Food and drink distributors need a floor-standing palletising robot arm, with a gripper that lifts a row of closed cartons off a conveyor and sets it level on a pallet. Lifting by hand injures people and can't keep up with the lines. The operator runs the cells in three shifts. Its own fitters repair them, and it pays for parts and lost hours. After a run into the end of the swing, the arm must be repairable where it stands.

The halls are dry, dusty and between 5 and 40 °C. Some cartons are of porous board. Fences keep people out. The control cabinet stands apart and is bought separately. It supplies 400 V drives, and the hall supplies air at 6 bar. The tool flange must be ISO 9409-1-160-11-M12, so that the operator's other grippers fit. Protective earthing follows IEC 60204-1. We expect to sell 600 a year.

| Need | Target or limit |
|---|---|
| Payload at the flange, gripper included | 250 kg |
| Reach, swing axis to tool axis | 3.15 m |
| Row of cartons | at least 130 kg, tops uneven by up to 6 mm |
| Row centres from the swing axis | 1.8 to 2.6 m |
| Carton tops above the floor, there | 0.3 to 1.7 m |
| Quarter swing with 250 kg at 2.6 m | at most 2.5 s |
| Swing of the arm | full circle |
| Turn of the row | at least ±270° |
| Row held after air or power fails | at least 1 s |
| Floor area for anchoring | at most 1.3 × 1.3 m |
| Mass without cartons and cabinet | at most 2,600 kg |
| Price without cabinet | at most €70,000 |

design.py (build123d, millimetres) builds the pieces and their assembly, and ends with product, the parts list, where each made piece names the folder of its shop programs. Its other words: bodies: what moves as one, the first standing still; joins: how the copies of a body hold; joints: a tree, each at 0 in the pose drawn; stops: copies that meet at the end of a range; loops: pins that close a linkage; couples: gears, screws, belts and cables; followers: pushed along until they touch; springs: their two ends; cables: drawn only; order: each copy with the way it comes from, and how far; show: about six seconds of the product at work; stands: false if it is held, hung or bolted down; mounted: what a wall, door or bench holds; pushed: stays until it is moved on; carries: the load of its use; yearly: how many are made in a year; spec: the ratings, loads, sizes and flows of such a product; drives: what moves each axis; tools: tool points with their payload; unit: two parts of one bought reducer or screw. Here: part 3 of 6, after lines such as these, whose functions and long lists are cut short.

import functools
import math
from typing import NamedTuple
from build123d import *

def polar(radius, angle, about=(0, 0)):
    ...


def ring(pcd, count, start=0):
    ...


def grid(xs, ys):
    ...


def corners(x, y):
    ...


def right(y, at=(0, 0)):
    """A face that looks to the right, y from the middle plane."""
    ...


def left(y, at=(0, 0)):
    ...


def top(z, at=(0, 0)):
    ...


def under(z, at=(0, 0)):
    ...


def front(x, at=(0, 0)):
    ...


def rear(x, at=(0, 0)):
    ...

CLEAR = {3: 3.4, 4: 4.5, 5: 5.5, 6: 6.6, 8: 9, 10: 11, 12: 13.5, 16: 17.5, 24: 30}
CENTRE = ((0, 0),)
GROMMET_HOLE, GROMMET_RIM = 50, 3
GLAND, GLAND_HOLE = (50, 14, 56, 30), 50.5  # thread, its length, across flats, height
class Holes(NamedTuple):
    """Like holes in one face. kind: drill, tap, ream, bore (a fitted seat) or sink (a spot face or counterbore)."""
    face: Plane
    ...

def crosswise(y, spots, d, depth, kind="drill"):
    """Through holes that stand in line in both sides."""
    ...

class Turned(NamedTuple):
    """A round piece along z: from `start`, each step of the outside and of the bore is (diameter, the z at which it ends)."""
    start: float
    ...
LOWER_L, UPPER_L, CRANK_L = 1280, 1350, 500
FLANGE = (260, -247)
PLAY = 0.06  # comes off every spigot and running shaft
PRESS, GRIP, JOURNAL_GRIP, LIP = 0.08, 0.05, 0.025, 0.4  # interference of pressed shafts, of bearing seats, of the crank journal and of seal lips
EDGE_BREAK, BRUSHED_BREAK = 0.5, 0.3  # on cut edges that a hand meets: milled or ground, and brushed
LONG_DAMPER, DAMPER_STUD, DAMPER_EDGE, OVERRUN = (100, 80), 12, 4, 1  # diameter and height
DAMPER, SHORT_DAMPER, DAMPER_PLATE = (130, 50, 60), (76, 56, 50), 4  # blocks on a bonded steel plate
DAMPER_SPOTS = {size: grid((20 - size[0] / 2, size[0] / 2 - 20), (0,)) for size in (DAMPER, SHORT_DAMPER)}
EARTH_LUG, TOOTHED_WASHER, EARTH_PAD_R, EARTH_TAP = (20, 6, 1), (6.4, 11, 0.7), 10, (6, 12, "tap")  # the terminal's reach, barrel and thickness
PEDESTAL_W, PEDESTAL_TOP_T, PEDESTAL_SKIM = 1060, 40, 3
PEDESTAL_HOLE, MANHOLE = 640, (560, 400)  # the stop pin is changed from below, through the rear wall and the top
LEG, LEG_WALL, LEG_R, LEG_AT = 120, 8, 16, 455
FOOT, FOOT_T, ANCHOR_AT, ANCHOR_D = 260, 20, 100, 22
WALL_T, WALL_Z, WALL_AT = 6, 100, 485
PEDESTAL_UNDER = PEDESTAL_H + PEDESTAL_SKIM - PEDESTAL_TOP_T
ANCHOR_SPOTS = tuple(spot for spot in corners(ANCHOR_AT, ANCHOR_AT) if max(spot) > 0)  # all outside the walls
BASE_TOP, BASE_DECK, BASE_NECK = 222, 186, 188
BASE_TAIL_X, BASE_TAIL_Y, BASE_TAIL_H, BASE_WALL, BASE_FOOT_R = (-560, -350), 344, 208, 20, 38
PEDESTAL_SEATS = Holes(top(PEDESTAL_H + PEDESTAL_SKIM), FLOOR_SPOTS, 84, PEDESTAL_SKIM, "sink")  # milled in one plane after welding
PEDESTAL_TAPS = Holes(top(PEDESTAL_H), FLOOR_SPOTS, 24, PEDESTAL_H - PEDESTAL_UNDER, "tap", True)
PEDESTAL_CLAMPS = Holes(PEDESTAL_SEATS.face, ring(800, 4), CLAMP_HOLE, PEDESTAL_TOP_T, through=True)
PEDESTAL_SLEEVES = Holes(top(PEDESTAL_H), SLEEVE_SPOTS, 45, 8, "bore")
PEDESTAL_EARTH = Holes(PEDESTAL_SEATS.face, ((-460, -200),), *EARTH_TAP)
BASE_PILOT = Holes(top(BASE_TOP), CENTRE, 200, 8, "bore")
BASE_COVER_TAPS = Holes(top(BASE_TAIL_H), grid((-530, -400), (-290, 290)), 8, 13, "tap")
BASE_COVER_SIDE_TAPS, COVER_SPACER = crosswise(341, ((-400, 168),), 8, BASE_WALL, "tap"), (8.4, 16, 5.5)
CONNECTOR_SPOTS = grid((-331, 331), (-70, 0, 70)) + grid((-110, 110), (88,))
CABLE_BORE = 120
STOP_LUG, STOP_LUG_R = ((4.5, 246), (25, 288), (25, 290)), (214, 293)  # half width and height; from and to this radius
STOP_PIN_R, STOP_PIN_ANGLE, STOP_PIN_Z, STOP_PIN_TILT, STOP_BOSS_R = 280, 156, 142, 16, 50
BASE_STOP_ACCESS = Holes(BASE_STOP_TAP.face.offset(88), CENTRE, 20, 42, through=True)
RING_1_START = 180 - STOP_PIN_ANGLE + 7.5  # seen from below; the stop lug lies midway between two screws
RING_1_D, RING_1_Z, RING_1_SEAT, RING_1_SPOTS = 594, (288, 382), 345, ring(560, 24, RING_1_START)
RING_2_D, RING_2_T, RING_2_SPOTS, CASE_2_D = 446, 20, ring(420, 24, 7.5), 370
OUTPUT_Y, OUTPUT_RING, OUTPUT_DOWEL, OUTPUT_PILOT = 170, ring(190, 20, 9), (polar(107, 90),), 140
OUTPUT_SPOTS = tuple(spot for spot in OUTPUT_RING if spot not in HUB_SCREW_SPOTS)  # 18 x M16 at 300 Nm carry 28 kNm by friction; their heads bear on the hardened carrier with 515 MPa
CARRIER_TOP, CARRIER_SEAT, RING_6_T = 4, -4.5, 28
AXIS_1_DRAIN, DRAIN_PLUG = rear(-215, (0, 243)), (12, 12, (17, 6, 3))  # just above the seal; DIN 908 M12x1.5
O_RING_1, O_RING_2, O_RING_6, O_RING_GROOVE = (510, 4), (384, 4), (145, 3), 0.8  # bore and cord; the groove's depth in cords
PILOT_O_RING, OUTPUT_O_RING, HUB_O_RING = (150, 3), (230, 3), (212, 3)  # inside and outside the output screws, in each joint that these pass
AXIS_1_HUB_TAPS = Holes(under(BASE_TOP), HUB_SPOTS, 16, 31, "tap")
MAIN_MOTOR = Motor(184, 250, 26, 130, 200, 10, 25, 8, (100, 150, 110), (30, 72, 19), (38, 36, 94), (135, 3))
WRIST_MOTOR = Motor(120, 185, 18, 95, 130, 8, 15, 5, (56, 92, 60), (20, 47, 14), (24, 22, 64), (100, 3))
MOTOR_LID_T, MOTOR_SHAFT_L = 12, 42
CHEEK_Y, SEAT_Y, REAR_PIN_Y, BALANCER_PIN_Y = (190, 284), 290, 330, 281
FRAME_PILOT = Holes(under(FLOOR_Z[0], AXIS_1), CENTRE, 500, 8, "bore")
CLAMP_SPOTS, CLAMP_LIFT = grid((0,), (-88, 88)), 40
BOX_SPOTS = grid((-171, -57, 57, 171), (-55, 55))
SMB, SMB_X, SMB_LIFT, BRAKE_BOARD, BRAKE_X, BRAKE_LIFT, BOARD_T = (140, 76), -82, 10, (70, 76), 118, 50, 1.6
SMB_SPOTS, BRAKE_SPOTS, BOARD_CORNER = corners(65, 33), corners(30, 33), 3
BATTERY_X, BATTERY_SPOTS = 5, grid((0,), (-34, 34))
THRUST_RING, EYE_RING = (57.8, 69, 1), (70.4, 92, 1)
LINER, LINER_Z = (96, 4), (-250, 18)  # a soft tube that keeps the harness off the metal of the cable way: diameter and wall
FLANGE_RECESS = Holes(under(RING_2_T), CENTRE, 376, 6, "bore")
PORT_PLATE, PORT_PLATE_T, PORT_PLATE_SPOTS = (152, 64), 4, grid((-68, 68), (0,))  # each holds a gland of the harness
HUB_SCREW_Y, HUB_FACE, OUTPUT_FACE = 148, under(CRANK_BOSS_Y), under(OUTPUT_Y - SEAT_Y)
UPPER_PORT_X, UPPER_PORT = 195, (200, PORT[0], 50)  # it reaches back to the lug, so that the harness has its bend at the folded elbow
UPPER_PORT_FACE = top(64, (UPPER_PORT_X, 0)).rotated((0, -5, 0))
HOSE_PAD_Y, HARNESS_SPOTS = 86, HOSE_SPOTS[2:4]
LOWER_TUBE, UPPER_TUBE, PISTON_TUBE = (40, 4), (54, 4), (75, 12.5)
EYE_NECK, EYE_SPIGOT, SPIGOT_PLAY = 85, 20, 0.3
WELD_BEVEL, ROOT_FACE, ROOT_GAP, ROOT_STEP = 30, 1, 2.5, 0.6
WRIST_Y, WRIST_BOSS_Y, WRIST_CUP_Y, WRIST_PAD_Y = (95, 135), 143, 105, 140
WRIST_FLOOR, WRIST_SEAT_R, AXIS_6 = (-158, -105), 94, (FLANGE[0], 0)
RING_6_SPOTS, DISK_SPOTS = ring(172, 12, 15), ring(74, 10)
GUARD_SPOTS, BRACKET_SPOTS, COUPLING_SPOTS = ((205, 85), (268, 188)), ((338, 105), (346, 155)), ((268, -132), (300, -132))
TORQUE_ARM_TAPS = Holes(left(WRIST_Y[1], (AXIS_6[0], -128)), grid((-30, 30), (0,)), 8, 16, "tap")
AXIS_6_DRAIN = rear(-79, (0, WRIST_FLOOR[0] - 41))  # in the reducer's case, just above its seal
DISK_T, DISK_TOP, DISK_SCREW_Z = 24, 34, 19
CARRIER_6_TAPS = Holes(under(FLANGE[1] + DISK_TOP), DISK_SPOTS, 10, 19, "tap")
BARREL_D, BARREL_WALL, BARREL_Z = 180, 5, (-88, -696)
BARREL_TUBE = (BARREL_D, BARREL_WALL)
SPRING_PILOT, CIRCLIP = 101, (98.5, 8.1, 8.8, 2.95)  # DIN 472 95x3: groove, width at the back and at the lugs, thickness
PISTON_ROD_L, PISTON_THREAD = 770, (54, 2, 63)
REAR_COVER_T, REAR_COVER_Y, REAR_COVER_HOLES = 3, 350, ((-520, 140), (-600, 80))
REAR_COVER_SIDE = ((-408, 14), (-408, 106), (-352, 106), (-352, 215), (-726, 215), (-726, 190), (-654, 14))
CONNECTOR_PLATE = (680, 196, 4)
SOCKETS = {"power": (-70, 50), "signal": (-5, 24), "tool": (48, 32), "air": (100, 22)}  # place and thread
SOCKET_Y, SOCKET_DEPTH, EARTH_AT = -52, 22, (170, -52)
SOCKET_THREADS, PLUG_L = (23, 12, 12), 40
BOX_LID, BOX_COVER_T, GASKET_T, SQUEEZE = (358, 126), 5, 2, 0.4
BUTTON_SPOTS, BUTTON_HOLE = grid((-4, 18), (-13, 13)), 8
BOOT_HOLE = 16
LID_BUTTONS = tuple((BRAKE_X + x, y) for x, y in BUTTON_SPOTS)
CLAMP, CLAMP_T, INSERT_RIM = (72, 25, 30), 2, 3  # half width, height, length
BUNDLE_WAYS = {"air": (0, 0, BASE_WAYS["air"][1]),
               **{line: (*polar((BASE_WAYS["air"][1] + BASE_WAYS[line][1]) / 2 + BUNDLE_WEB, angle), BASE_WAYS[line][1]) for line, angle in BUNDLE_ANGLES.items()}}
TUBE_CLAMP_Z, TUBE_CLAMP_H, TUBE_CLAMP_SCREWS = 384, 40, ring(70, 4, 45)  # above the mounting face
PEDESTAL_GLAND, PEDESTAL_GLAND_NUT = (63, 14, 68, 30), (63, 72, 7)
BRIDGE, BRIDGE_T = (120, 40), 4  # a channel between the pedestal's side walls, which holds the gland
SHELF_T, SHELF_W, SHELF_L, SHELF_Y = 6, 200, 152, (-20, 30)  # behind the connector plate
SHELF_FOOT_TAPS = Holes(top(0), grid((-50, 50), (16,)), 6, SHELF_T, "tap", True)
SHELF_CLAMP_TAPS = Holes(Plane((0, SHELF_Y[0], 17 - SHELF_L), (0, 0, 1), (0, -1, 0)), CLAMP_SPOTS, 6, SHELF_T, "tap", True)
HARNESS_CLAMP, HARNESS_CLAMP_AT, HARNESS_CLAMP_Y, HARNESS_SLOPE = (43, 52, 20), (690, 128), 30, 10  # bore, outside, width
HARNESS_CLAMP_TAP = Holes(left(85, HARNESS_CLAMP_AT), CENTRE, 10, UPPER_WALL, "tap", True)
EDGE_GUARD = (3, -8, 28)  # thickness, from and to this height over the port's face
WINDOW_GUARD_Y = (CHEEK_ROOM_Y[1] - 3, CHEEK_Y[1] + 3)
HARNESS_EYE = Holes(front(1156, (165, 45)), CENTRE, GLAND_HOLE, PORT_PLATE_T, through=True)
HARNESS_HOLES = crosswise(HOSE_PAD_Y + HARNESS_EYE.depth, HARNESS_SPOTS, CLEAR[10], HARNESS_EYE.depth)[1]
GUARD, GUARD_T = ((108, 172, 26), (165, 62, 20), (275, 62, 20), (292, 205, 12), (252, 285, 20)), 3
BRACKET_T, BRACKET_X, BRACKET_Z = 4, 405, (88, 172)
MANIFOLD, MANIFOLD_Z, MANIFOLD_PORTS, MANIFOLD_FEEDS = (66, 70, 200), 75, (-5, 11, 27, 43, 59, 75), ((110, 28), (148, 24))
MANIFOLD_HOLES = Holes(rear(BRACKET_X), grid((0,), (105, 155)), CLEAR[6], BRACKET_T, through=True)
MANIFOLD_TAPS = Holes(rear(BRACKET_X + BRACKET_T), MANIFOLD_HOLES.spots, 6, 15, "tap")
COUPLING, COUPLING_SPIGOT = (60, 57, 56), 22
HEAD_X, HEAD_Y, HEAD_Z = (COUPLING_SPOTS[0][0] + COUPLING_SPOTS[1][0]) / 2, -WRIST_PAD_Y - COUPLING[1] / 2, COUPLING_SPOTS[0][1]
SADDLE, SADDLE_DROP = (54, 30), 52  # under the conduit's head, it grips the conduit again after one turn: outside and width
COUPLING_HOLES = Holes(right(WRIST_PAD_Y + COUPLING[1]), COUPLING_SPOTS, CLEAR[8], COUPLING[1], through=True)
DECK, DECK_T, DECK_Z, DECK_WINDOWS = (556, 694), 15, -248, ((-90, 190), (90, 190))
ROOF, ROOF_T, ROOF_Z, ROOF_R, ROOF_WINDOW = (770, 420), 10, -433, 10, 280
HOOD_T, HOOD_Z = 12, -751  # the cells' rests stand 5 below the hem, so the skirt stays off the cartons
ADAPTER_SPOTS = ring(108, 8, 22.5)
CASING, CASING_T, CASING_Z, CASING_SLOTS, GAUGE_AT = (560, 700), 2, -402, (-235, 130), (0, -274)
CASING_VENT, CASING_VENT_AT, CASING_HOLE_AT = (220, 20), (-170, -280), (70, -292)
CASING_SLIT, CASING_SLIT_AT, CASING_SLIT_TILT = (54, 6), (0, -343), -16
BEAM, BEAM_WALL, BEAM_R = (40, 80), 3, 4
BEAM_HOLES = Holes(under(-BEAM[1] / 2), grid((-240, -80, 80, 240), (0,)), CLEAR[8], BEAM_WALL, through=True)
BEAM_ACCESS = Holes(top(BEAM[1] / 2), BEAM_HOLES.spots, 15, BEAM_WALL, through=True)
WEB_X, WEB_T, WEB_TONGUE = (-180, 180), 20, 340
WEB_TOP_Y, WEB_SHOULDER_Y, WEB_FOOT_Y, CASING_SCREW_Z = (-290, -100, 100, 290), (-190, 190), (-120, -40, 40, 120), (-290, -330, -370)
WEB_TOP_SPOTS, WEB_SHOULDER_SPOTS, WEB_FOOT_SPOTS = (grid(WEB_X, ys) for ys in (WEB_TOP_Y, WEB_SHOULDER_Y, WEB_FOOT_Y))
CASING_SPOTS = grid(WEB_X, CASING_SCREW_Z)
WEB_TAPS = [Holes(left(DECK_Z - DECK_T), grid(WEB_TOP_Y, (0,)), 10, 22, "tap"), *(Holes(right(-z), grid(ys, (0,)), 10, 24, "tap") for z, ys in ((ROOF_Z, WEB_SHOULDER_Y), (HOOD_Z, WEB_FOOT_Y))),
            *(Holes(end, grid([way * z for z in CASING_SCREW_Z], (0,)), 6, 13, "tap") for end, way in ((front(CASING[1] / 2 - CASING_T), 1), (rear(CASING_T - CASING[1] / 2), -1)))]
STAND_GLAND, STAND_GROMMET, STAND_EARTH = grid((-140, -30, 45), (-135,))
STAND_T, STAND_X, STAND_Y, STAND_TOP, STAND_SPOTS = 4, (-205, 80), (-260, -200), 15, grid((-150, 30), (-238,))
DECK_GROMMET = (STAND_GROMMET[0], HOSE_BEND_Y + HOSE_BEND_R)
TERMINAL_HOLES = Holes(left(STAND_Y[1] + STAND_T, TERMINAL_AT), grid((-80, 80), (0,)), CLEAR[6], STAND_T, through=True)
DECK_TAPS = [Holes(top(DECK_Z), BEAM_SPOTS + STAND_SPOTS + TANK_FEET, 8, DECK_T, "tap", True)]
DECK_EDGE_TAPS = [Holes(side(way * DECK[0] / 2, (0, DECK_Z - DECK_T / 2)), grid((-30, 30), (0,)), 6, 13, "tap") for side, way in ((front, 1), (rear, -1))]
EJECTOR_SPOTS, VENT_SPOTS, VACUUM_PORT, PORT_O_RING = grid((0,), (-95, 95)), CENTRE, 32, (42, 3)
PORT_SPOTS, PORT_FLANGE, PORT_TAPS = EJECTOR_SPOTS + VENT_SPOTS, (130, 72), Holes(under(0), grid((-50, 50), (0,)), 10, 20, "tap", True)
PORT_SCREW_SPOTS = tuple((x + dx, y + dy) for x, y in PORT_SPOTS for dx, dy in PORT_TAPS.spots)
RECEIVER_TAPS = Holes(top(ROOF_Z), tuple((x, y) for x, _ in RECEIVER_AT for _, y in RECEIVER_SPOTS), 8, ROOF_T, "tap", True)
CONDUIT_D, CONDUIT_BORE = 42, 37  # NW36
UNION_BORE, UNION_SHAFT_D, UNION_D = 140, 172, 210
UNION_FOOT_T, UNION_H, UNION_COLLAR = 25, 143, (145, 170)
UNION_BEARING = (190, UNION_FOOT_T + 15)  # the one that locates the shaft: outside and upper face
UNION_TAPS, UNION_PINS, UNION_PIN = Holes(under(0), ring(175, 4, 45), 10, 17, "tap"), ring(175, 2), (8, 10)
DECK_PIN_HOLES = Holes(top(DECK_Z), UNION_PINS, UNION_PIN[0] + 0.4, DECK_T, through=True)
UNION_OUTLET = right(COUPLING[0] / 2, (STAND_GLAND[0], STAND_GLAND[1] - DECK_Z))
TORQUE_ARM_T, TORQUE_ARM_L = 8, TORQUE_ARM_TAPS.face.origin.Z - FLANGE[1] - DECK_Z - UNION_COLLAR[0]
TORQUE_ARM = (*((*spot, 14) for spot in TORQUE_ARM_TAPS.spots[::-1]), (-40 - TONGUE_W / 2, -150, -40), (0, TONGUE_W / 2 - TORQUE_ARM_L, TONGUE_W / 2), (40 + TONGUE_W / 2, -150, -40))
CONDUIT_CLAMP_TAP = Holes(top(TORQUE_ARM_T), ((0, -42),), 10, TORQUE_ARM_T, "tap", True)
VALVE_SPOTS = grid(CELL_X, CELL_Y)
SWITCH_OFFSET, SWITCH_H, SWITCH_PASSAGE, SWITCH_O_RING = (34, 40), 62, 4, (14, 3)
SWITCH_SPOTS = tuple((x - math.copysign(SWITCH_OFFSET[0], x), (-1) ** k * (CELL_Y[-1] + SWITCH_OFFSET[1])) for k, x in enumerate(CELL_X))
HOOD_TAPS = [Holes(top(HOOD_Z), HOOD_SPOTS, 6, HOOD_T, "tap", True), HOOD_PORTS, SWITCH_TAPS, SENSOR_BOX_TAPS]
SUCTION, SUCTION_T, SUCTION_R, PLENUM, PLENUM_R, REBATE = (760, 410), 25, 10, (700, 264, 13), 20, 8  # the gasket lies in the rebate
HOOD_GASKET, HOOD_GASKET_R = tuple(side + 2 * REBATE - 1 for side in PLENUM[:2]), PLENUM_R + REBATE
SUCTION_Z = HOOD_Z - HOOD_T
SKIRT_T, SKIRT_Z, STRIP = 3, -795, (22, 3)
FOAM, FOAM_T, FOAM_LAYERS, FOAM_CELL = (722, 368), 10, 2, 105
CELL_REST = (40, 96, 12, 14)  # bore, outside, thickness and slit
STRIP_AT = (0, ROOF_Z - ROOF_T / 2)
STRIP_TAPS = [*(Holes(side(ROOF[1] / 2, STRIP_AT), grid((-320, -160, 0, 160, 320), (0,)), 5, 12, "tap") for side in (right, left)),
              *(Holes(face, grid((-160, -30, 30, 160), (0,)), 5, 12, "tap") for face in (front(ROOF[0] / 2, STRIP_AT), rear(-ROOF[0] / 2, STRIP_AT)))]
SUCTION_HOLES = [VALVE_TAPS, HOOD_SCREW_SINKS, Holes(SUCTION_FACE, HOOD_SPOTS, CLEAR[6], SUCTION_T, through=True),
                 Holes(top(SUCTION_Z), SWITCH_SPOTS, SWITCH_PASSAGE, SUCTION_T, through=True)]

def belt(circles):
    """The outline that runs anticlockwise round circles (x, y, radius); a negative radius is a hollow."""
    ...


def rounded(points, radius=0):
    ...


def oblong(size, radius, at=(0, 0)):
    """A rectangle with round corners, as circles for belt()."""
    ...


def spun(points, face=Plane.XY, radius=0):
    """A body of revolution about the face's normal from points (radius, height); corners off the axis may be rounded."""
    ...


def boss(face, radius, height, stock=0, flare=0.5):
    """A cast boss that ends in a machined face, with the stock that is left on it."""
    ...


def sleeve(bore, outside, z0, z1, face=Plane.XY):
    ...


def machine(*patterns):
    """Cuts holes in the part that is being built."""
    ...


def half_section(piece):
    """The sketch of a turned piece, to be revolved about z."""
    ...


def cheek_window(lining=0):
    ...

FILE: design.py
# ---------------------------------------------------------------- sawn pieces

def round_tube(tube, z0, z1):
    with BuildPart() as length:
        with BuildSketch(top(z0)):
            Circle(tube[0] / 2)
            Circle(tube[0] / 2 - tube[1], mode=Mode.SUBTRACT)
        extrude(amount=z1 - z0)
    return length.part


def tube_bevel(tube, end):
    """What is turned off a tube's end for its butt weld."""
    r, width = tube[0] / 2, tube[1] - ROOT_FACE
    return spun(((r - width, 0), (r, 0), (r, -width * math.tan(math.radians(WELD_BEVEL)))), end)


def box_tube(size, wall, radius, plane, length):
    with BuildPart() as tube:
        with BuildSketch(plane):
            RectangleRounded(*size, radius)
            RectangleRounded(size[0] - 2 * wall, size[1] - 2 * wall, radius - wall, mode=Mode.SUBTRACT)
        extrude(amount=length)
    return tube.part


def make_lower_rod_tube():
    return round_tube(LOWER_TUBE, EYE_NECK, LOWER_L - EYE_NECK)


def make_upper_rod_tube():
    return round_tube(UPPER_TUBE, EYE_NECK, UPPER_L - EYE_NECK)


def make_balancer_barrel():
    with BuildPart() as barrel:
        add(round_tube(BARREL_TUBE, *BARREL_Z[::-1]))
        add(tube_bevel(BARREL_TUBE, top(BARREL_Z[0])), mode=Mode.SUBTRACT)
    return barrel.part


def make_cable_liner():
    return round_tube(LINER, *LINER_Z)


def make_piston_rod():
    d, pitch, depth = PISTON_THREAD
    end = top(EYE_NECK + PISTON_ROD_L)
    with BuildPart() as rod:
        add(round_tube(PISTON_TUBE, EYE_NECK, EYE_NECK + PISTON_ROD_L))
        add(tube_bevel(PISTON_TUBE, under(EYE_NECK)), mode=Mode.SUBTRACT)
        machine(Holes(end, CENTRE, d - pitch, depth + 3 * pitch, "sink"), Holes(end, CENTRE, d, depth, "sink"))
    return rod.part


def make_pedestal_leg():
    return box_tube((LEG, LEG), LEG_WALL, LEG_R, top(FOOT_T), PEDESTAL_UNDER - FOOT_T)


def make_cross_beam():
    with BuildPart() as beam:
        add(box_tube(BEAM, BEAM_WALL, BEAM_R, front(-DECK[0] / 2), DECK[0]))
        machine(BEAM_HOLES, BEAM_ACCESS)
        mouths = beam.faces().sort_by(Axis.Z)[-1].edges().filter_by(GeomType.CIRCLE)
        chamfer(beam.faces().filter_by(Plane.YZ).edges() + mouths, BRUSHED_BREAK)
    return beam.part


# ---------------------------------------------------------------- plate and sheet

def plate(circles, z, thickness, *holes):
    """A flat piece on height z; holes are (spots, diameter)."""
    with BuildPart() as flat:
        with BuildSketch(top(z)):
            add(belt(circles))
            for spots, d in holes:
                with Locations(*spots):
                    Circle(d / 2, mode=Mode.SUBTRACT)
        extrude(amount=thickness)
    return flat.part


def folded(points, thickness, radius):
    """The section of bent sheet whose middle runs through the points, with right-angled bends of that inner radius."""
    ways = [Vector(b[0] - a[0], b[1] - a[1]).normalized() for a, b in zip(points, points[1:])]
    sides = [Vector(-way.Y, way.X) * (thickness / 2) for way in ways]
    shifts = [sides[0], *(a + b for a, b in zip(sides, sides[1:])), sides[-1]]
    faces = {hand: [Vector(*p) + shift * hand for p, shift in zip(points, shifts)] for hand in (1, -1)}
    with BuildSketch() as section:
        add(rounded([(p.X, p.Y) for p in faces[1] + faces[-1][::-1]]))
        for k, (a, b) in enumerate(zip(ways, ways[1:]), 1):
            for hand, face in faces.items():
                fillet(section.vertices().sort_by_distance(face[k])[0], radius if a.cross(b).Z * hand > 0 else radius + thickness)
    return section.sketch


def dressed(blank, thickness, size=BRUSHED_BREAK):
    """A flat or bent sheet with both edges of every cut broken."""
    with BuildPart() as sheet:
        add(blank)
        across = {edge for edge in sheet.edges().filter_by(GeomType.LINE) if abs(edge.length - thickness) < 0.001}
        cuts = [face for face in sheet.faces() if across & set(face.edges())]
        chamfer([edge for face in cuts for edge in face.edges() if edge not in across], size)
    return sheet.part


def pedestal_top_blank():
    return plate(oblong((PEDESTAL_W, PEDESTAL_W), 20), PEDESTAL_UNDER, PEDESTAL_TOP_T, (CENTRE, PEDESTAL_HOLE))


def make_pedestal_top():
    with BuildPart() as table:
        add(dressed(pedestal_top_blank(), PEDESTAL_TOP_T, EDGE_BREAK))
        machine(PEDESTAL_SEATS, PEDESTAL_SLEEVES, PEDESTAL_TAPS, PEDESTAL_EARTH, PEDESTAL_CLAMPS)
    return table.part


def make_pedestal_foot():
    return plate(oblong((FOOT, FOOT), 15), 0, FOOT_T, (ANCHOR_SPOTS + CENTRE, ANCHOR_D))


def pedestal_wall_blank():
    return plate(oblong((2 * LEG_AT - LEG, PEDESTAL_UNDER - WALL_Z), 6), 0, WALL_T)


def make_pedestal_wall():
    return dressed(pedestal_wall_blank(), WALL_T)


def pedestal_rear_wall_blank():
    with BuildPart() as wall:
        add(pedestal_wall_blank())
        extrude(belt(oblong(MANHOLE, 80)), WALL_T, mode=Mode.SUBTRACT)
    return wall.part


def make_pedestal_rear_wall():
    return dressed(pedestal_rear_wall_blank(), WALL_T)


def pedestal_bridge_blank():
    t, (width, depth) = BRIDGE_T, BRIDGE
    x = (width - t) / 2
    with BuildPart() as bridge:
        extrude(Plane.XZ * folded(((-x, -depth), (-x, -t / 2), (x, -t / 2), (x, -depth)), t, t), WALL_AT, both=True)
        machine(Holes(top(0), CENTRE, PEDESTAL_GLAND[0] + 0.5, t, through=True))
    return bridge.part


def make_pedestal_bridge():
    return dressed(pedestal_bridge_blank(), BRIDGE_T)


def flat_ring(bore, outside, thickness):
    return round_tube((outside, (outside - bore) / 2), 0, thickness)


def make_thrust_ring():
    return flat_ring(*THRUST_RING)


def make_eye_ring():
    return flat_ring(*EYE_RING)


def connector_plate_blank():
    return plate(oblong(CONNECTOR_PLATE[:2], 5), 0, CONNECTOR_PLATE[2], ((*CONNECTOR_SPOTS, *SHELF_FOOT_TAPS.spots, EARTH_AT), CLEAR[6]),
                 *((((x, SOCKET_Y),), d + 0.5) for x, d in SOCKETS.values()))


def make_connector_plate():
    return dressed(connector_plate_blank(), CONNECTOR_PLATE[2])


def rear_cover_blank():
    t = REAR_COVER_T
    y, z = REAR_COVER_Y - t / 2, BASE_TAIL_H + t / 2
    with BuildPart() as cover:
        extrude(front(-800) * folded(((-y, 0), (-y, z), (y, z), (y, 0)), t, t), 500)
        extrude(Plane.XZ * rounded(REAR_COVER_SIDE), REAR_COVER_Y + 1, both=True, mode=Mode.INTERSECT)
        machine(Holes(top(BASE_TAIL_H + t), BASE_COVER_TAPS.spots, CLEAR[8], t, through=True), Holes(right(REAR_COVER_Y), REAR_COVER_HOLES, 11, 2 * REAR_COVER_Y, through=True),
                *crosswise(REAR_COVER_Y, BASE_COVER_SIDE_TAPS[0].spots, CLEAR[8], t))
    return cover.part


def make_rear_cover():
    return dressed(rear_cover_blank(), REAR_COVER_T)


def board_cover_blank():
    return plate(oblong(BOX_LID, 10), 0, BOX_COVER_T, (BOX_SPOTS, CLEAR[6]), (LID_BUTTONS, BOOT_HOLE))


def make_board_cover():
    return dressed(board_cover_blank(), BOX_COVER_T)


def make_board_gasket():
    return plate(oblong(BOX_LID, 10), 0, GASKET_T, (BOX_SPOTS, CLEAR[6]), (LID_BUTTONS, BUTTON_HOLE))


def make_cable_clamp():
    t, (half, high, wide), foot = CLAMP_T, CLAMP, CLAMP_SPOTS[1][1] + 10
    with BuildPart() as clamp:
        extrude(Plane.YZ * folded(((-foot, t / 2), (-half, t / 2), (-half, high), (half, high), (half, t / 2), (foot, t / 2)), t, t), wide / 2, both=True)
        machine(Holes(top(t), CLAMP_SPOTS, CLEAR[6], t, through=True))
    return clamp.part


def clamp_shelf_blank():
    t, (y0, y1) = SHELF_T, SHELF_Y
    with BuildPart() as shelf:
        extrude(Plane.YZ * folded(((y1, -t / 2), (y0 + t / 2, -t / 2), (y0 + t / 2, -SHELF_L)), t, t), SHELF_W / 2, both=True)
    return shelf.part


def make_clamp_shelf():
    with BuildPart() as shelf:
        add(clamp_shelf_blank())
        machine(SHELF_FOOT_TAPS, SHELF_CLAMP_TAPS)
    return shelf.part


def make_harness_bracket():
    t, (x, y, z), half = HARNESS_EYE.depth, HARNESS_EYE.face.origin, GLAND[0] / 2 + 9
    with BuildPart() as bracket:
        extrude(top(z) * folded(((HARNESS_SPOTS[0][0] - 16, HOSE_PAD_Y + t / 2), (x - t / 2, HOSE_PAD_Y + t / 2), (x - t / 2, y + half)), t, t), half, both=True)
        machine(HARNESS_HOLES, HARNESS_EYE)
    return bracket.part


def make_port_plate():
    return plate(oblong(PORT_PLATE, 8), 0, PORT_PLATE_T, (CENTRE, GLAND_HOLE), (PORT_PLATE_SPOTS, CLEAR[6]))


def make_wrist_guard():
    return plate(GUARD, 0, GUARD_T, (GUARD_SPOTS, CLEAR[8]))


def make_manifold_bracket():
    t, (z0, z1) = BRACKET_T, BRACKET_Z
    x, y = BRACKET_X + t / 2, -WRIST_PAD_Y - t / 2
    with BuildPart() as bracket:
        extrude(top(z0) * folded(((BRACKET_SPOTS[0][0] - 16, y), (x, y), (x, MANIFOLD[1] / 2)), t, t), z1 - z0)
        machine(Holes(right(WRIST_PAD_Y + t), BRACKET_SPOTS, CLEAR[8], t, through=True), MANIFOLD_HOLES)
    return bracket.part


def make_torque_arm():
    with BuildPart() as arm:
        add(plate(TORQUE_ARM, 0, TORQUE_ARM_T, (TORQUE_ARM_TAPS.spots, CLEAR[8])))
        machine(CONDUIT_CLAMP_TAP)
    return arm.part

def make_gripper_deck():
    with BuildPart() as deck:
        add(plate(oblong(DECK, 5), DECK_Z - DECK_T, DECK_T, (ADAPTER_SPOTS, CLEAR[12]), (WEB_TOP_SPOTS + UNION_TAPS.spots, CLEAR[10]), (CENTRE, 60), (DECK_WINDOWS, 120),
                  ((DECK_GROMMET,), GROMMET_HOLE)))
        machine(*DECK_TAPS, *DECK_EDGE_TAPS, DECK_PIN_HOLES)
    return deck.part


def make_gripper_web():
    """Drawn flat: x runs along the web, y is the gripper's z."""
    half, shoulder, high, low = CASING[1] / 2 - CASING_T, WEB_SHOULDER_Y[1] + 15, DECK_Z - DECK_T, CASING_Z + 4
    edge = ((half, high), (half, low), (shoulder + 30, low), (shoulder, ROOF_Z), (WEB_TONGUE / 2, ROOF_Z), (WEB_TONGUE / 2, HOOD_Z))
    with BuildPart() as web:
        with BuildSketch():
            add(rounded((*edge, *((-x, z) for x, z in edge[::-1])), 3))
            with Locations((0, (low + HOOD_Z) / 2 + 10)):
                RectangleRounded(220, 270, 20, mode=Mode.SUBTRACT)
            with Locations((0, (high + low) / 2 - 6)), GridLocations(200, 0, 3, 1):
                SlotOverall(150, 64, mode=Mode.SUBTRACT)
        extrude(amount=WEB_T / 2, both=True)
        machine(*WEB_TAPS)
    return web.part


def gripper_casing_blank():
    """One half: the front or back, with half of each side."""
    t, rise = CASING_T, DECK_Z + BEAM[1] - 6
    x, y = (CASING[0] - t) / 2, (CASING[1] - t) / 2
    side = ((-y - t, CASING_Z), (0, CASING_Z), (0, rise), (90 - y, rise), (45 - y, DECK_Z), (-y - t, DECK_Z))
    with BuildPart() as casing:
        extrude(top(CASING_Z) * folded(((-x, -0.5), (-x, -y), (x, -y), (x, -0.5)), t, t), rise - CASING_Z)
        extrude(Plane.YZ * rounded(side), x + t, both=True, mode=Mode.INTERSECT)
        with BuildSketch(right(y + t)):
            with Locations(*grid(CASING_SLOTS, (CASING_Z + 58,))):
                RectangleRounded(20, 100, 4)
            with Locations(*CASING_SPOTS):
                Circle(CLEAR[6] / 2)
            with Locations(GAUGE_AT):
                Circle(6.25)
            with Locations(CASING_HOLE_AT):
                Circle(5)
            with Locations(CASING_SLIT_AT):
                SlotOverall(*CASING_SLIT, rotation=CASING_SLIT_TILT)
        extrude(amount=-2 * t, mode=Mode.SUBTRACT)
        with BuildSketch(front(0, CASING_VENT_AT)):
            RectangleRounded(*CASING_VENT, 4)
        extrude(amount=x + t, both=True, mode=Mode.SUBTRACT)
        machine(*(Holes(taps.face.offset(t), taps.spots, CLEAR[6], t, through=True) for taps in DECK_EDGE_TAPS))
    return casing.part


def make_gripper_casing():
    return dressed(gripper_casing_blank(), CASING_T)


def make_terminal_bracket():
    t, (x0, x1), (y0, y1) = STAND_T, STAND_X, STAND_Y
    with BuildPart() as bracket:
        extrude(front(x0) * folded(((y0, DECK_Z + t / 2), (y1 + t / 2, DECK_Z + t / 2), (y1 + t / 2, STAND_TOP)), t, 1.5 * t), x1 - x0)
        machine(Holes(top(DECK_Z + t), STAND_SPOTS, CLEAR[8], t, through=True), TERMINAL_HOLES,
                *(Holes(right(-y1), (spot,), d, t, through=True) for spot, d in ((STAND_GLAND, GLAND_HOLE), (STAND_GROMMET, GROMMET_HOLE), (STAND_EARTH, CLEAR[6]))))
    return bracket.part


def make_skirt_plate():
    with BuildPart() as roof:
        add(plate(oblong(ROOF, ROOF_R), ROOF_Z - ROOF_T, ROOF_T, (WEB_SHOULDER_SPOTS, CLEAR[10])))
        with BuildSketch(top(ROOF_Z)):
            RectangleRounded(ROOF_WINDOW, ROOF_WINDOW, 20)
            with Locations(*grid(WEB_X, (0,))):
                RectangleRounded(WEB_T + 2, WEB_TONGUE + 8, 2)
        extrude(amount=-ROOF_T, mode=Mode.SUBTRACT)
        machine(*STRIP_TAPS, RECEIVER_TAPS)
    return roof.part


def make_hood_plate():
    with BuildPart() as hood:
        add(plate(oblong(SUCTION, SUCTION_R), SUCTION_Z, HOOD_T, (PORT_SPOTS, VACUUM_PORT), (WEB_FOOT_SPOTS + PORT_SCREW_SPOTS, CLEAR[10])))
        machine(*HOOD_TAPS)
    return hood.part


def make_hood_gasket():
    with BuildPart() as gasket:
        add(plate(oblong(HOOD_GASKET, HOOD_GASKET_R), 0, GASKET_T))
        extrude(belt(oblong(PLENUM[:2], PLENUM_R)), GASKET_T, mode=Mode.SUBTRACT)
    return gasket.part


def make_suction_plate():
    with BuildPart() as face:
        with BuildSketch(top(SUCTION_Z)):
            RectangleRounded(*SUCTION, SUCTION_R)
        extrude(amount=-SUCTION_T)
        with BuildSketch(top(SUCTION_Z)):
            RectangleRounded(*PLENUM[:2], PLENUM_R)
        extrude(amount=-PLENUM[2], mode=Mode.SUBTRACT)
        with BuildSketch(top(SUCTION_Z)):
            RectangleRounded(PLENUM[0] + 2 * REBATE, PLENUM[1] + 2 * REBATE, PLENUM_R + REBATE)
        extrude(amount=SQUEEZE - GASKET_T, mode=Mode.SUBTRACT)
        add([groove(SWITCH_O_RING, top(SUCTION_Z, spot)) for spot in SWITCH_SPOTS], mode=Mode.SUBTRACT)
        machine(*SUCTION_HOLES)
    return face.part


def make_foam_pad():
    with BuildPart() as pad:
        with BuildSketch():
            RectangleRounded(*FOAM, SUCTION_R)
            with Locations(*VALVE_SPOTS):
                RectangleRounded(FOAM_CELL, FOAM_CELL, SUCTION_R, mode=Mode.SUBTRACT)
        extrude(amount=FOAM_T)
    return pad.part


def make_cell_rest():
    return split_ring(*CELL_REST)


def make_skirt():
    """One half: a long side, with half of each short one."""
    x, y = (ROOF[0] + SKIRT_T) / 2, (ROOF[1] + SKIRT_T) / 2
    with BuildPart() as skirt:
        extrude(top(SKIRT_Z) * folded(((-x, -0.2), (-x, -y), (x, -y), (x, -0.2)), SKIRT_T, ROOF_R), STRIP_AT[1] + STRIP[0] / 2 - SKIRT_Z)
        machine(*(Holes(taps.face.offset(SKIRT_T), taps.spots, CLEAR[5], SKIRT_T, through=True) for taps in STRIP_TAPS))
    return skirt.part


def long_skirt_strip_blank():
    return plate(oblong((ROOF[0] - 2 * ROOF_R, STRIP[0]), 2), 0, STRIP[1], (STRIP_TAPS[0].spots, CLEAR[5]))


def make_long_skirt_strip():
    return dressed(long_skirt_strip_blank(), STRIP[1])


def short_skirt_strip_blank():
    return plate(oblong((ROOF[1] - 2 * ROOF_R, STRIP[0]), 2), 0, STRIP[1], (STRIP_TAPS[2].spots, CLEAR[5]))


def make_short_skirt_strip():
    return dressed(short_skirt_strip_blank(), STRIP[1])


def make_measurement_board():
    return plate(oblong(SMB, BOARD_CORNER), 0, BOARD_T, (SMB_SPOTS, 3.2))


def make_brake_release_board():
    return plate(oblong(BRAKE_BOARD, BOARD_CORNER), 0, BOARD_T, (BRAKE_SPOTS, 3.2))


# ---------------------------------------------------------------- standard parts

HEADS = {3: (5.5, 2.5), 4: (7, 3), 5: (8.5, 4), 6: (10, 5), 8: (13, 6), 10: (16, 8), 12: (18, 10), 16: (24, 14)}  # ISO 4762: head and key


def hexagon(across, z0, z1):
    with BuildPart() as prism:
        with BuildSketch(top(z0)):
            RegularPolygon(across / 2, 6, major_radius=False)
        extrude(amount=z1 - z0)
    return prism.part


@functools.cache
def make_screw(d, length, head=None):
    """A socket cap screw, or a plug with a head of (diameter, key, height)."""
    across, key, high = head or (*HEADS[d], d)
    with BuildPart() as screw:
        add(spun(((0, -length), (0.45 * d, -length), (d / 2, 0.05 * d - length), (d / 2, 0), (across / 2, 0), (across / 2, 0.9 * high), (across / 2 - 0.1 * high, high), (0, high))))
        add(hexagon(key, 0.45 * high, high), mode=Mode.SUBTRACT)
    return screw.part


def make_bolt(d, length, across, high):
    with BuildPart() as bolt:
        add(hexagon(across, 0, high))
        add(sleeve(0, d, -length, 0))
    return bolt.part


def make_nut(d, across, high):
    with BuildPart() as nut:
        add(hexagon(across, 0, high))
        Hole(d / 2)
    return nut.part


def make_standoff(length):
    with BuildPart() as standoff:
        add(make_bolt(3, 6, 5.5, length))
        machine(Holes(top(length), CENTRE, 3, 7, "sink"))
    return standoff.part


def make_lock_nut(size):
    """DIN 981."""
    bore, outside, width = size
    with BuildPart() as nut:
        add(spun(((bore / 2, 0), (outside / 2 - 4, 0), (outside / 2, 2.5), (outside / 2, width), (bore / 2, width))))
        with PolarLocations(outside / 2, 4):
            Box(5, 6, 3 * width, mode=Mode.SUBTRACT)
    return nut.part


def make_seal(size):
    """A radial lip seal, its open side down."""
    r0, r1, width = size[0] / 2, size[1] / 2, size[2]
    lip = min(2, (r1 - r0) / 3)
    return spun(((r0 - LIP / 2, 0), (r0 + lip, 0), (r0 + lip, width - 2), (r1 - lip, width - 2), (r1 - lip, 0), (r1, 0), (r1, width), (r0, width)))


def make_bearing(size, kind):
    """Inner ring with the envelope of its rolling elements, and outer ring; they stand on z = 0."""
    r0, r1, width = size[0] / 2, size[1] / 2, size[2]
    inner, outer = {  # as shares of the section's height and width
        "ball": (((0.3, 0), (0.3, 0.25), (0.68, 0.25), (0.8, 0.4), (0.8, 0.6), (0.68, 0.75), (0.3, 0.75), (0.3, 1)), ((0.68, 0), (0.68, 0.25), (0.8, 0.4), (0.8, 0.6), (0.68, 0.75), (0.68, 1))),
        "angular": (((0.42, 0), (0.42, 0.17), (0.62, 0.17), (0.76, 0.38), (0.76, 0.62), (0.58, 0.83), (0.26, 0.83), (0.26, 1)), ((0.72, 0), (0.72, 0.32), (0.76, 0.38), (0.76, 0.62), (0.58, 0.83), (0.58, 1))),
        "taper": (((0.28, 0), (0.28, 0.1), (0.63, 0.1), (0.84, 0.8), (0.5, 0.87), (0.5, 1)), ((0.6, 0), (0.84, 0.8))),
        "spherical": (((0.28, 0), (0.28, 0.1), (0.68, 0.1), (0.78, 0.35), (0.78, 0.65), (0.68, 0.9), (0.28, 0.9), (0.28, 1)), ((0.64, 0), (0.78, 0.35), (0.78, 0.65), (0.64, 1))),
        "needle": (((0.36, 0), (0.36, 0.1), (0.68, 0.1), (0.68, 0.9), (0.36, 0.9), (0.36, 1)), ((0.45, 0), (0.45, 0.095), (0.68, 0.095), (0.68, 0.905), (0.45, 0.905), (0.45, 1))),
    }[kind]
    inner, outer = ([(r0 + u * (r1 - r0) + gap, v * width) for u, v in shares] for shares, gap in ((inner, 0), (outer, PLAY)))
    return spun([(r0, 0), *inner, (r0, width)]), spun([(r1, outer[0][1]), *outer, (r1, outer[-1][1])])


def split_ring(bore, outside, width, gap):
    with BuildPart() as clip:
        with BuildSketch():
            Circle(outside / 2)
            Circle(bore / 2, mode=Mode.SUBTRACT)
            Rectangle(outside, gap, align=(Align.MIN, Align.CENTER), mode=Mode.SUBTRACT)
        extrude(amount=width)
    return clip.part


def make_circlip():
    d, back, lug, thickness = CIRCLIP
    r = d / 2 - 0.05
    with BuildPart() as clip:
        with BuildSketch():
            Circle(r)
            with Locations((back / 4, 0)):
                Circle(r - 0.75 * back, mode=Mode.SUBTRACT)
            with Locations(*(polar(r - lug + 4, angle) for angle in (-16, 16))):
                Circle(4)
                Circle(1.75, mode=Mode.SUBTRACT)
            Rectangle(d, 17, align=(Align.MIN, Align.CENTER), mode=Mode.SUBTRACT)
        extrude(amount=thickness)
    return clip.part


def make_long_damper():
    r, height, stud = LONG_DAMPER[0] / 2, LONG_DAMPER[1], DAMPER_STUD
    return spun(((0, -stud), (stud / 2, -stud), (stud / 2, 0), (r, 0), (r, height - DAMPER_EDGE), (r - DAMPER_EDGE, height), (0, height)))


def make_damper(size):
    """A block whose two screws bear on its steel plate."""
    with BuildPart() as damper:
        add(plate(oblong(size[:2], 6), 0, size[2], (DAMPER_SPOTS[size], CLEAR[6])))
        machine(Holes(top(size[2]), DAMPER_SPOTS[size], 12, size[2] - DAMPER_PLATE, "sink"))
    return damper.part


def make_earth_lug():
    """A crimped ring terminal, DIN 46234; its lead leaves along x."""
    length, barrel, thickness = EARTH_LUG
    with BuildPart() as lug:
        add(plate(((0, 0, 5.5), (length / 2 + 2, 0, 2)), 0, thickness, (CENTRE, 6.5)))
        add(sleeve(0, barrel, length / 2, length, front(0, (0, (barrel + thickness) / 2))))
    return lug.part


def make_set_screw(d, length):
    with BuildPart() as screw:
        add(spun(((0, -length), (0.35 * d, -length), (d / 2, 0.15 * d - length), (d / 2, 0), (0, 0))))
        add(hexagon(d / 2, -0.6 * d, 0), mode=Mode.SUBTRACT)
    return screw.part


def make_o_ring(size):
    return Torus(sum(size) / 2, size[1] / 2)


def groove(size, face):
    """The groove for an O-ring in a flat face."""
    bore, cord = size
    return sleeve(bore - 0.35 * cord, bore + 2.35 * cord, -O_RING_GROOVE * cord, 0, face)


def in_groove(size, face):
    return face.offset(-O_RING_GROOVE * size[1] / 2).location


def make_grommet(*ways):
    """A slit rubber plug that seals and grips cables (x, y, diameter); its rim stands on z = 0."""
    r = (GROMMET_HOLE + LIP) / 2
    with BuildPart() as grommet:
        add(spun(((0, -14), (r - 1, -14), (r, -12), (r, 0), (r + 4, 0), (r + 4, GROMMET_RIM), (0, GROMMET_RIM))))
        for x, y, d in ways:
            with Locations((x, y)):
                Hole(d / 2)
    return grommet.part


def make_clamp_insert(ways):
    """A slit rubber block that the clamp squeezes between its two rims."""
    half, high, length = CLAMP
    with BuildPart() as insert:
        with BuildSketch(Plane.YZ):
            RectangleRounded(2 * half - CLAMP_T, high - CLAMP_T / 2 + 2 * SQUEEZE, 3, align=(Align.CENTER, Align.MIN))
        extrude(amount=length / 2, both=True)
        with BuildSketch(front(length / 2), rear(-length / 2)):
            RectangleRounded(2 * half + CLAMP_T, high + INSERT_RIM, 3, align=(Align.CENTER, Align.MIN))
        extrude(amount=INSERT_RIM)
        machine(*(Holes(front(length / 2 + INSERT_RIM), ((y, high / 2),), d, length + 2 * INSERT_RIM, through=True) for y, d in ways.values()))
    return insert.part


def make_access_plug():
    r = (BASE_STOP_ACCESS.d + LIP) / 2
    return spun(((0, -10), (r - 1, -10), (r, -8), (r, 0), (r + 3, 0), (r + 3, GROMMET_RIM), (0, GROMMET_RIM)))


def make_button_boot():
    """Flush with the cover, so that no knock releases a brake."""
    r = (BOOT_HOLE + LIP) / 2
    return spun(((r - 2, 0), (r, 0), (r, BOX_COVER_T), (0, BOX_COVER_T), (0, BOX_COVER_T - 0.6), (r - 2, BOX_COVER_T - 0.6)))


def make_fitting(d, length, across, high, bore):
    """A screw-in fitting for a hose or conduit."""
    with BuildPart() as fitting:
        add(make_bolt(d, length, across, 8))
        add(sleeve(0, 0.85 * across, 8, high))
        Hole(bore / 2)
    return fitting.part


def make_harness_gland(size, ways):
    """A split gland whose cap squeezes a slit insert round each line."""
    d, length, across, high = size
    with BuildPart() as gland:
        add(make_bolt(d, length, across, 8))
        add(sleeve(0, 0.85 * across, 8, high))
        machine(*(Holes(top(high), ((x, y),), line, high + length, through=True) for x, y, line in ways.values()))
    return gland.part


def make_tube_clamp():
    """A split rubber plug whose four screws draw its end plates together, so that it swells onto each line and into the bore."""
    r, high = (LINER[0] + LIP) / 2 - LINER[1], TUBE_CLAMP_H
    with BuildPart() as clamp:
        add(spun(((0, 0), (r - 1, 0), (r, 2), (r, high - 2), (r - 1, high), (0, high))))
        add([Pos(x, y, high) * make_screw(6, high) for x, y in TUBE_CLAMP_SCREWS])
        machine(*(Holes(top(high), ((x, y),), line, high, through=True) for x, y, line in BUNDLE_WAYS.values()))
    return clamp.part


def make_harness_clamp():
    """A rubber-lined clamp whose stud is screwed into the face z = 0."""
    bore, outside, width = HARNESS_CLAMP
    reach = HARNESS_CLAMP_TAP.face.origin.Y - HARNESS_CLAMP_Y
    with BuildPart() as clamp:
        add(sleeve(bore, outside, -width / 2, width / 2, front(0, (0, -reach))))
        add(hexagon(15, bore / 2 + 2 - reach, outside / 2 + 10 - reach))
        add(sleeve(0, HARNESS_CLAMP_TAP.d, outside / 2 - reach, 0))
    return clamp.part


def make_edge_guard():
    (length, width, radius), (t, z0, z1) = UPPER_PORT, EDGE_GUARD
    with BuildPart() as guard:
        with BuildSketch(UPPER_PORT_FACE.offset(z0)):
            RectangleRounded(length, width, radius)
            RectangleRounded(length - 2 * t, width - 2 * t, radius - t, mode=Mode.SUBTRACT)
        extrude(amount=z1 - z0)
    return guard.part


def make_window_guard():
    """It lines the right cheek's window for the cables of motor 2."""
    with BuildPart() as guard:
        add(cheek_window())
        add(cheek_window(EDGE_GUARD[0]), mode=Mode.SUBTRACT)
        split(bisect_by=right(WINDOW_GUARD_Y[0]))
        split(bisect_by=right(WINDOW_GUARD_Y[1]), keep=Keep.BOTTOM)
    return guard.part


def make_socket(d):
    """A keyed panel socket: its collar stands on z = 0, its thread points into the panel."""
    with BuildPart() as socket:
        add(hexagon(d + 8, 0, 5))
        add(sleeve(0, d, -SOCKET_DEPTH, 26))
        add(sleeve(0, d - 6, 10, 26), mode=Mode.SUBTRACT)
        with Locations((0, d / 2 - 3, 17)):
            Box(2.5, 3, 16)
    return socket.part


def make_air_fitting():
    """A bulkhead union M22x1.5 with a 24 degree seat."""
    with BuildPart() as fitting:
        add(hexagon(30, 0, 8))
        add(sleeve(0, 22, -SOCKET_DEPTH, 22))
        add(spun(((0, -SOCKET_DEPTH), (6, -SOCKET_DEPTH), (6, 15), (7.5, 15), (9, 22), (0, 22))), mode=Mode.SUBTRACT)
    return fitting.part


def make_plug(d):
    """A round plug whose nut screws onto a socket of thread d."""
    return spun(((d / 2, 2), (d / 2 + 2, 2), (d / 2 + 2, 16), (d / 2 + 0.5, 17), (d / 2 + 0.5, PLUG_L - 8), (d / 2 - 2, PLUG_L), (0, PLUG_L), (0, 10), (d / 2, 10)))


# ---------------------------------------------------------------- motors and reducers, bought

def motor_stations(m):
    """Heights above the flange face: front bearing, stator, rear bearing, brake, resolver, lid."""
    stator = m.bearing[2] + 23
    shield = stator + m.stator[2] + 14
    lid = m.length - MOTOR_LID_T
    return 8, stator, shield, shield + m.bearing[2], lid - 19, lid


def motor_sockets(m):
    """Power (M23), resolver and brake (M12)."""
    return [right(m.square / 2, (x, m.length - 42)).location for x in (0, -23, 23)]


def make_motor_housing(m):
    nose, stator, shield, brake, _, lid = motor_stations(m)
    scallop = m.square / math.sqrt(2) - m.pcd / 2 + m.screw
    with BuildPart() as housing:
        with BuildSketch() as flange:
            Rectangle(m.square, m.square)
            chamfer(flange.vertices(), m.square / 10)
            with Locations(*ring(m.pcd, 4, 45)):
                Circle(CLEAR[m.screw] / 2, mode=Mode.SUBTRACT)
        extrude(amount=m.flange)
        with BuildSketch(top(m.flange)) as shell:
            Rectangle(m.square, m.square)
            with Locations(*corners(m.square / 2, m.square / 2)):
                Circle(scallop, mode=Mode.SUBTRACT)
            chamfer(shell.vertices(), m.square / 40)
        extrude(amount=lid - m.flange)
        add(groove(m.o_ring, under(0)), mode=Mode.SUBTRACT)
        add(spun(((0, -5), (m.pilot / 2 - 1, -5), ((m.pilot - PLAY) / 2, -4), ((m.pilot - PLAY) / 2, 0), (0, 0))))
        for d, z0, z1 in ((m.bearing[0] + 1, -5, nose), (m.bearing[1], nose, brake), (m.stator[1], stator - 14, shield), (m.stator[1], brake, lid)):
            add(sleeve(0, d, z0, z1), mode=Mode.SUBTRACT)
        for place, d in zip(motor_sockets(m), SOCKET_THREADS):
            add(place * sleeve(d - 4, d, 0, 10))
            with Locations(place * Pos(0, d / 2 - 2, 4.5)):
                Box(2, 2, 9)
    return housing.part


def make_motor_lid(m):
    z = m.length - MOTOR_LID_T
    with BuildPart() as lid:
        with BuildSketch(top(z)):
            RegularPolygon(m.pcd / 2 - m.screw, 8, major_radius=False, rotation=22.5)
        extrude(amount=MOTOR_LID_T - 2)
        chamfer(lid.edges().group_by(Axis.Z)[-1], 4)
        add(boss(top(m.length), m.square / 4.5, 2, flare=1))
        with BuildSketch(top(m.length - 2)), PolarLocations(m.pcd / 2 - m.screw - 10, 4, 45):
            Circle(4.25)
            RegularPolygon(2, 6, major_radius=False, mode=Mode.SUBTRACT)
        extrude(amount=2)
    return lid.part


def make_stator(m):
    z0, (bore, outside, length) = motor_stations(m)[1], m.stator
    with BuildPart() as stator:
        add(sleeve(bore, outside, z0, z0 + length))
        add(sleeve(bore + 6, outside - 12, z0 - 11, z0 + length + 11))
    return stator.part


def make_rotor(m):
    nose, stator, shield, brake, _, lid = motor_stations(m)
    with BuildPart() as rotor:
        for d, z0, z1 in ((m.shaft - 0.02, -MOTOR_SHAFT_L, -5), (m.bearing[0], -5, lid - 3), (m.bearing[0] + 6, nose + m.bearing[2], shield),
                          (m.stator[0] - 2, stator, stator + m.stator[2]), (m.stator[1] - 26, brake + 6, brake + 10)):
            add(sleeve(0, d, z0, z1))
        with Locations((m.shaft / 2 - 0.5, 0, 16 - MOTOR_SHAFT_L)):
            Box(m.key - 1, m.key, 28)
        machine(Holes(under(-MOTOR_SHAFT_L), CENTRE, m.key, 22, "sink"))
    return rotor.part


def make_brake(m):
    _, _, _, z0, z1, _ = motor_stations(m)
    with BuildPart() as brake:
        add(sleeve(m.bearing[1] - 6, m.stator[1] - 8, z0, z1))
        add(sleeve(0, m.stator[1] - 24, z0 + 5.8, z0 + 10.2), mode=Mode.SUBTRACT)
    return brake.part


def make_resolver(m):
    z = motor_stations(m)[4]
    return sleeve(m.bearing[0] + 1, m.bearing[1] + 6, z, z + 16)


def make_pinion(m):
    """The reducer's input gear, drawn at its pitch circle, with its keyway and the hole for its screw."""
    hub, teeth, reach = m.pinion
    with BuildPart() as pinion:
        add(sleeve(CLEAR[m.key], teeth, -reach, -MOTOR_SHAFT_L + 4))
        add(sleeve(CLEAR[m.key], hub, -MOTOR_SHAFT_L + 4, -10))
        add(sleeve(0, m.shaft, -MOTOR_SHAFT_L, 0), mode=Mode.SUBTRACT)
        add(sleeve(0, HEADS[m.key][0] + 1.5, -reach, m.key + 1 - reach), mode=Mode.SUBTRACT)
        with Locations((m.shaft / 2 - 0.3, 0, 20 - MOTOR_SHAFT_L)):
            Box(m.key - 1, m.key + 0.02, 40, mode=Mode.SUBTRACT)
    return pinion.part


def drain(face, passage):
    """The spot face and thread of a drain plug, and the passage to the oil."""
    d, length, (head, _, _) = DRAIN_PLUG
    return spun(((0, 6), (head / 2 + 1, 6), (head / 2 + 1, 0), (d / 2, 0), (d / 2, -length - 1), (passage / 2, -length - 1), (passage / 2, -20), (0, -20)), face)


def make_axis_1_case():
    (z0, z1), r, spigot = RING_1_Z, RING_1_D / 2, (FRAME_PILOT.d - PLAY) / 2
    with BuildPart() as case:
        add(spun(((200, 226), (212, 226), (215, 230), (224, z0), (r - 3, z0), (r - 1, z0 + 2), (r, z1), (spigot, z1), (spigot, z1 + 6), (spigot - 1, z1 + 7), (240, z1 + 7),
                  (240, 352), (200, 352), (200, 314), (190, 314), (190, 282), (200, 282))))
        with BuildSketch(under(RING_1_SEAT)), PolarLocations(r + 3, len(RING_1_SPOTS), RING_1_START):
            SlotCenterToCenter(40, 36)
        extrude(amount=RING_1_SEAT - z0, mode=Mode.SUBTRACT)
        extrude(Rot(0, 0, STOP_PIN_ANGLE - 180) * (front(STOP_LUG_R[0]) * rounded((*STOP_LUG, *((-y, z) for y, z in STOP_LUG[::-1])))), STOP_LUG_R[1] - STOP_LUG_R[0])
        add(drain(AXIS_1_DRAIN, 8), mode=Mode.SUBTRACT)
        add(groove(O_RING_1, top(z1)), mode=Mode.SUBTRACT)
        machine(Holes(under(RING_1_SEAT), RING_1_SPOTS, CLEAR[12], z1 - RING_1_SEAT, through=True))
    return case.part


def make_axis_1_hub():
    spigot, bore = (BASE_PILOT.d - PLAY) / 2, CABLE_BORE / 2
    with BuildPart() as hub:
        add(spun(((bore, BASE_TOP - 7), (spigot - 1, BASE_TOP - 7), (spigot, BASE_TOP - 6), (spigot, BASE_TOP), (186, BASE_TOP), (186, 240), (170, 240), (170, 244), (150, 244), (150, 284),
                  (189, 284), (189, 312), (150, 312), (150, 352), (170, 352), (170, 358), (196.5, 358), (196.5, 380), (bore, 380))))
        machine(AXIS_1_HUB_TAPS)
    return hub.part


def make_shoulder_case():
    seat, spigot, r = (CASE_2_D - PLAY) / 2, (FLANGE_RECESS.d - PLAY) / 2, RING_2_D / 2
    with BuildPart() as case:
        add(spun(((158, -110), (seat - 3, -110), (seat - 1, -108), (seat - 1, -24), (seat, -22), (seat, 0), (r, 0), (r, RING_2_T), (spigot, RING_2_T), (spigot, RING_2_T + 4), (spigot - 1, RING_2_T + 5),
                  (182, RING_2_T + 5), (182, 8), (158, 4), (158, -30), (150, -30), (150, -68), (158, -68))))
        add(groove(O_RING_2, top(RING_2_T)), mode=Mode.SUBTRACT)
        machine(Holes(top(RING_2_T), RING_2_SPOTS, CLEAR[12], RING_2_T, through=True))
    return case.part


def make_shoulder_carrier():
    face, spigot, bore = OUTPUT_Y - SEAT_Y, (OUTPUT_PILOT - PLAY) / 2, MAIN_MOTOR.pinion[1] / 2 + 0.5
    with BuildPart() as carrier:
        add(spun(((0, face - 6), (spigot - 1, face - 6), (spigot, face - 5), (spigot, face), (130, face), (130, -66), (149, -66), (149, -32), (130, -32), (130, -4), (137, -4),
                  (137, CARRIER_TOP), (bore, CARRIER_TOP), (bore, -48), (0, -48))))
        machine(Holes(top(CARRIER_TOP), OUTPUT_SPOTS, CLEAR[16], CARRIER_TOP - face, through=True), Holes(top(CARRIER_TOP), OUTPUT_SPOTS, 26, CARRIER_TOP - CARRIER_SEAT, "sink"))
        add(sleeve(0, 10, face, face + 16, top(0, OUTPUT_DOWEL[0])), mode=Mode.SUBTRACT)
        add([groove(size, OUTPUT_FACE) for size in (PILOT_O_RING, OUTPUT_O_RING)], mode=Mode.SUBTRACT)
    return carrier.part


def make_axis_6_case():
    z, spigot = WRIST_FLOOR[0], (140 - PLAY) / 2
    with BuildPart() as case:
        add(spun(((62.5, z - 52), (78, z - 52), (80, z - 50), (80, z - RING_6_T), (WRIST_SEAT_R, z - RING_6_T), (WRIST_SEAT_R, z), (spigot, z), (spigot, z + 23), (spigot - 1, z + 24),
                  (62.5, z + 24), (62.5, z), (59, z), (59, z - 24), (62.5, z - 24))))
        add(drain(AXIS_6_DRAIN, 5), mode=Mode.SUBTRACT)
        add(groove(O_RING_6, top(z)), mode=Mode.SUBTRACT)
        machine(Holes(top(z), RING_6_SPOTS, CLEAR[6], RING_6_T, through=True))
    return case.part

def make_axis_6_carrier():
    z, face, bore = WRIST_FLOOR[0], FLANGE[1] + DISK_TOP, WRIST_MOTOR.pinion[1] / 2 + 0.5
    with BuildPart() as carrier:
        add(spun(((0, face + 5), (20, face + 5), (20, face), (50, face), (50, z - 42), (45, z - 42), (45, z - 23), (58.5, z - 23), (58.5, z - 1), (45, z - 1), (45, z + 18), (52, z + 18),
                  (52, z + 22), (15, z + 22), (15, z + 12), (bore, z + 12), (bore, z - 14), (0, z - 14))))
        machine(CARRIER_6_TAPS)
    return carrier.part


# ---------------------------------------------------------------- bought equipment

def block(size, at, radius=3):
    with BuildPart() as body:
        with Locations(at):
            Box(*size)
        chamfer(body.edges(), radius)
    return body.part


def make_battery():
    with BuildPart() as pack:
        add(plate(oblong((20, 78), 4), 0, 2, (BATTERY_SPOTS, CLEAR[3])))
        add(block((18, 56, 34), (0, 0, 17)))
    return pack.part


def make_manifold():
    x = BRACKET_X + BRACKET_T + MANIFOLD[0] / 2
    with BuildPart() as manifold:
        add(block(MANIFOLD, (x, 0, MANIFOLD_Z), 6))
        for z in MANIFOLD_PORTS:
            add(sleeve(0, 14, 0, 10, right(MANIFOLD[1] / 2, (x, z))))
            add(block((8, 50, 13), (x + MANIFOLD[0] / 2 + 2, 0, z), 1))
        for z, d in MANIFOLD_FEEDS:
            add(sleeve(0, d, 0, 16, left(MANIFOLD[1] / 2, (x, z))))
            add(sleeve(0, 18, 0, 10, right(MANIFOLD[1] / 2, (x, z))))
        machine(MANIFOLD_TAPS)
    return manifold.part


def conduit_coupling(face):
    """A multi-coupling whose spigot for the conduit stands on the face."""
    with BuildPart() as coupling:
        add(block((*COUPLING[1:], COUPLING[0]), (0, 0, -COUPLING[0] / 2)))
        add(sleeve(0, CONDUIT_D + 5, -3, COUPLING_SPIGOT))
    return face.location * coupling.part


def make_conduit_head():
    outside, width = SADDLE
    with BuildPart() as head:
        add(conduit_coupling(rear(HEAD_X - COUPLING[0] / 2, (HEAD_Y, HEAD_Z))))
        add(sleeve(CONDUIT_D, outside, -width / 2, width / 2, front(HEAD_X, (HEAD_Y, HEAD_Z - SADDLE_DROP))))
        machine(COUPLING_HOLES)
    return head.part


def union_port(face):
    """A coupling on a neck that points at the union's axis."""
    middle = face.offset(-COUPLING[0] / 2).origin
    outward = Vector(middle.X, middle.Y)
    return [conduit_coupling(face), sleeve(0, 48, UNION_D / 2 - 9, outward.length, Plane((0, 0, middle.Z), z_dir=outward))]


def make_union_housing():
    with BuildPart() as housing:
        revolve(half_section(Turned(0, ((UNION_D, UNION_H),), ((UNION_BORE, UNION_FOOT_T), UNION_BEARING, (UNION_SHAFT_D, UNION_H)), 1)), Axis.Z)
        add(union_port(UNION_OUTLET))
        add([sleeve(0, UNION_PIN[0], 0, UNION_PIN[1], under(0, spot)) for spot in UNION_PINS])
        machine(UNION_TAPS)
    return housing.part
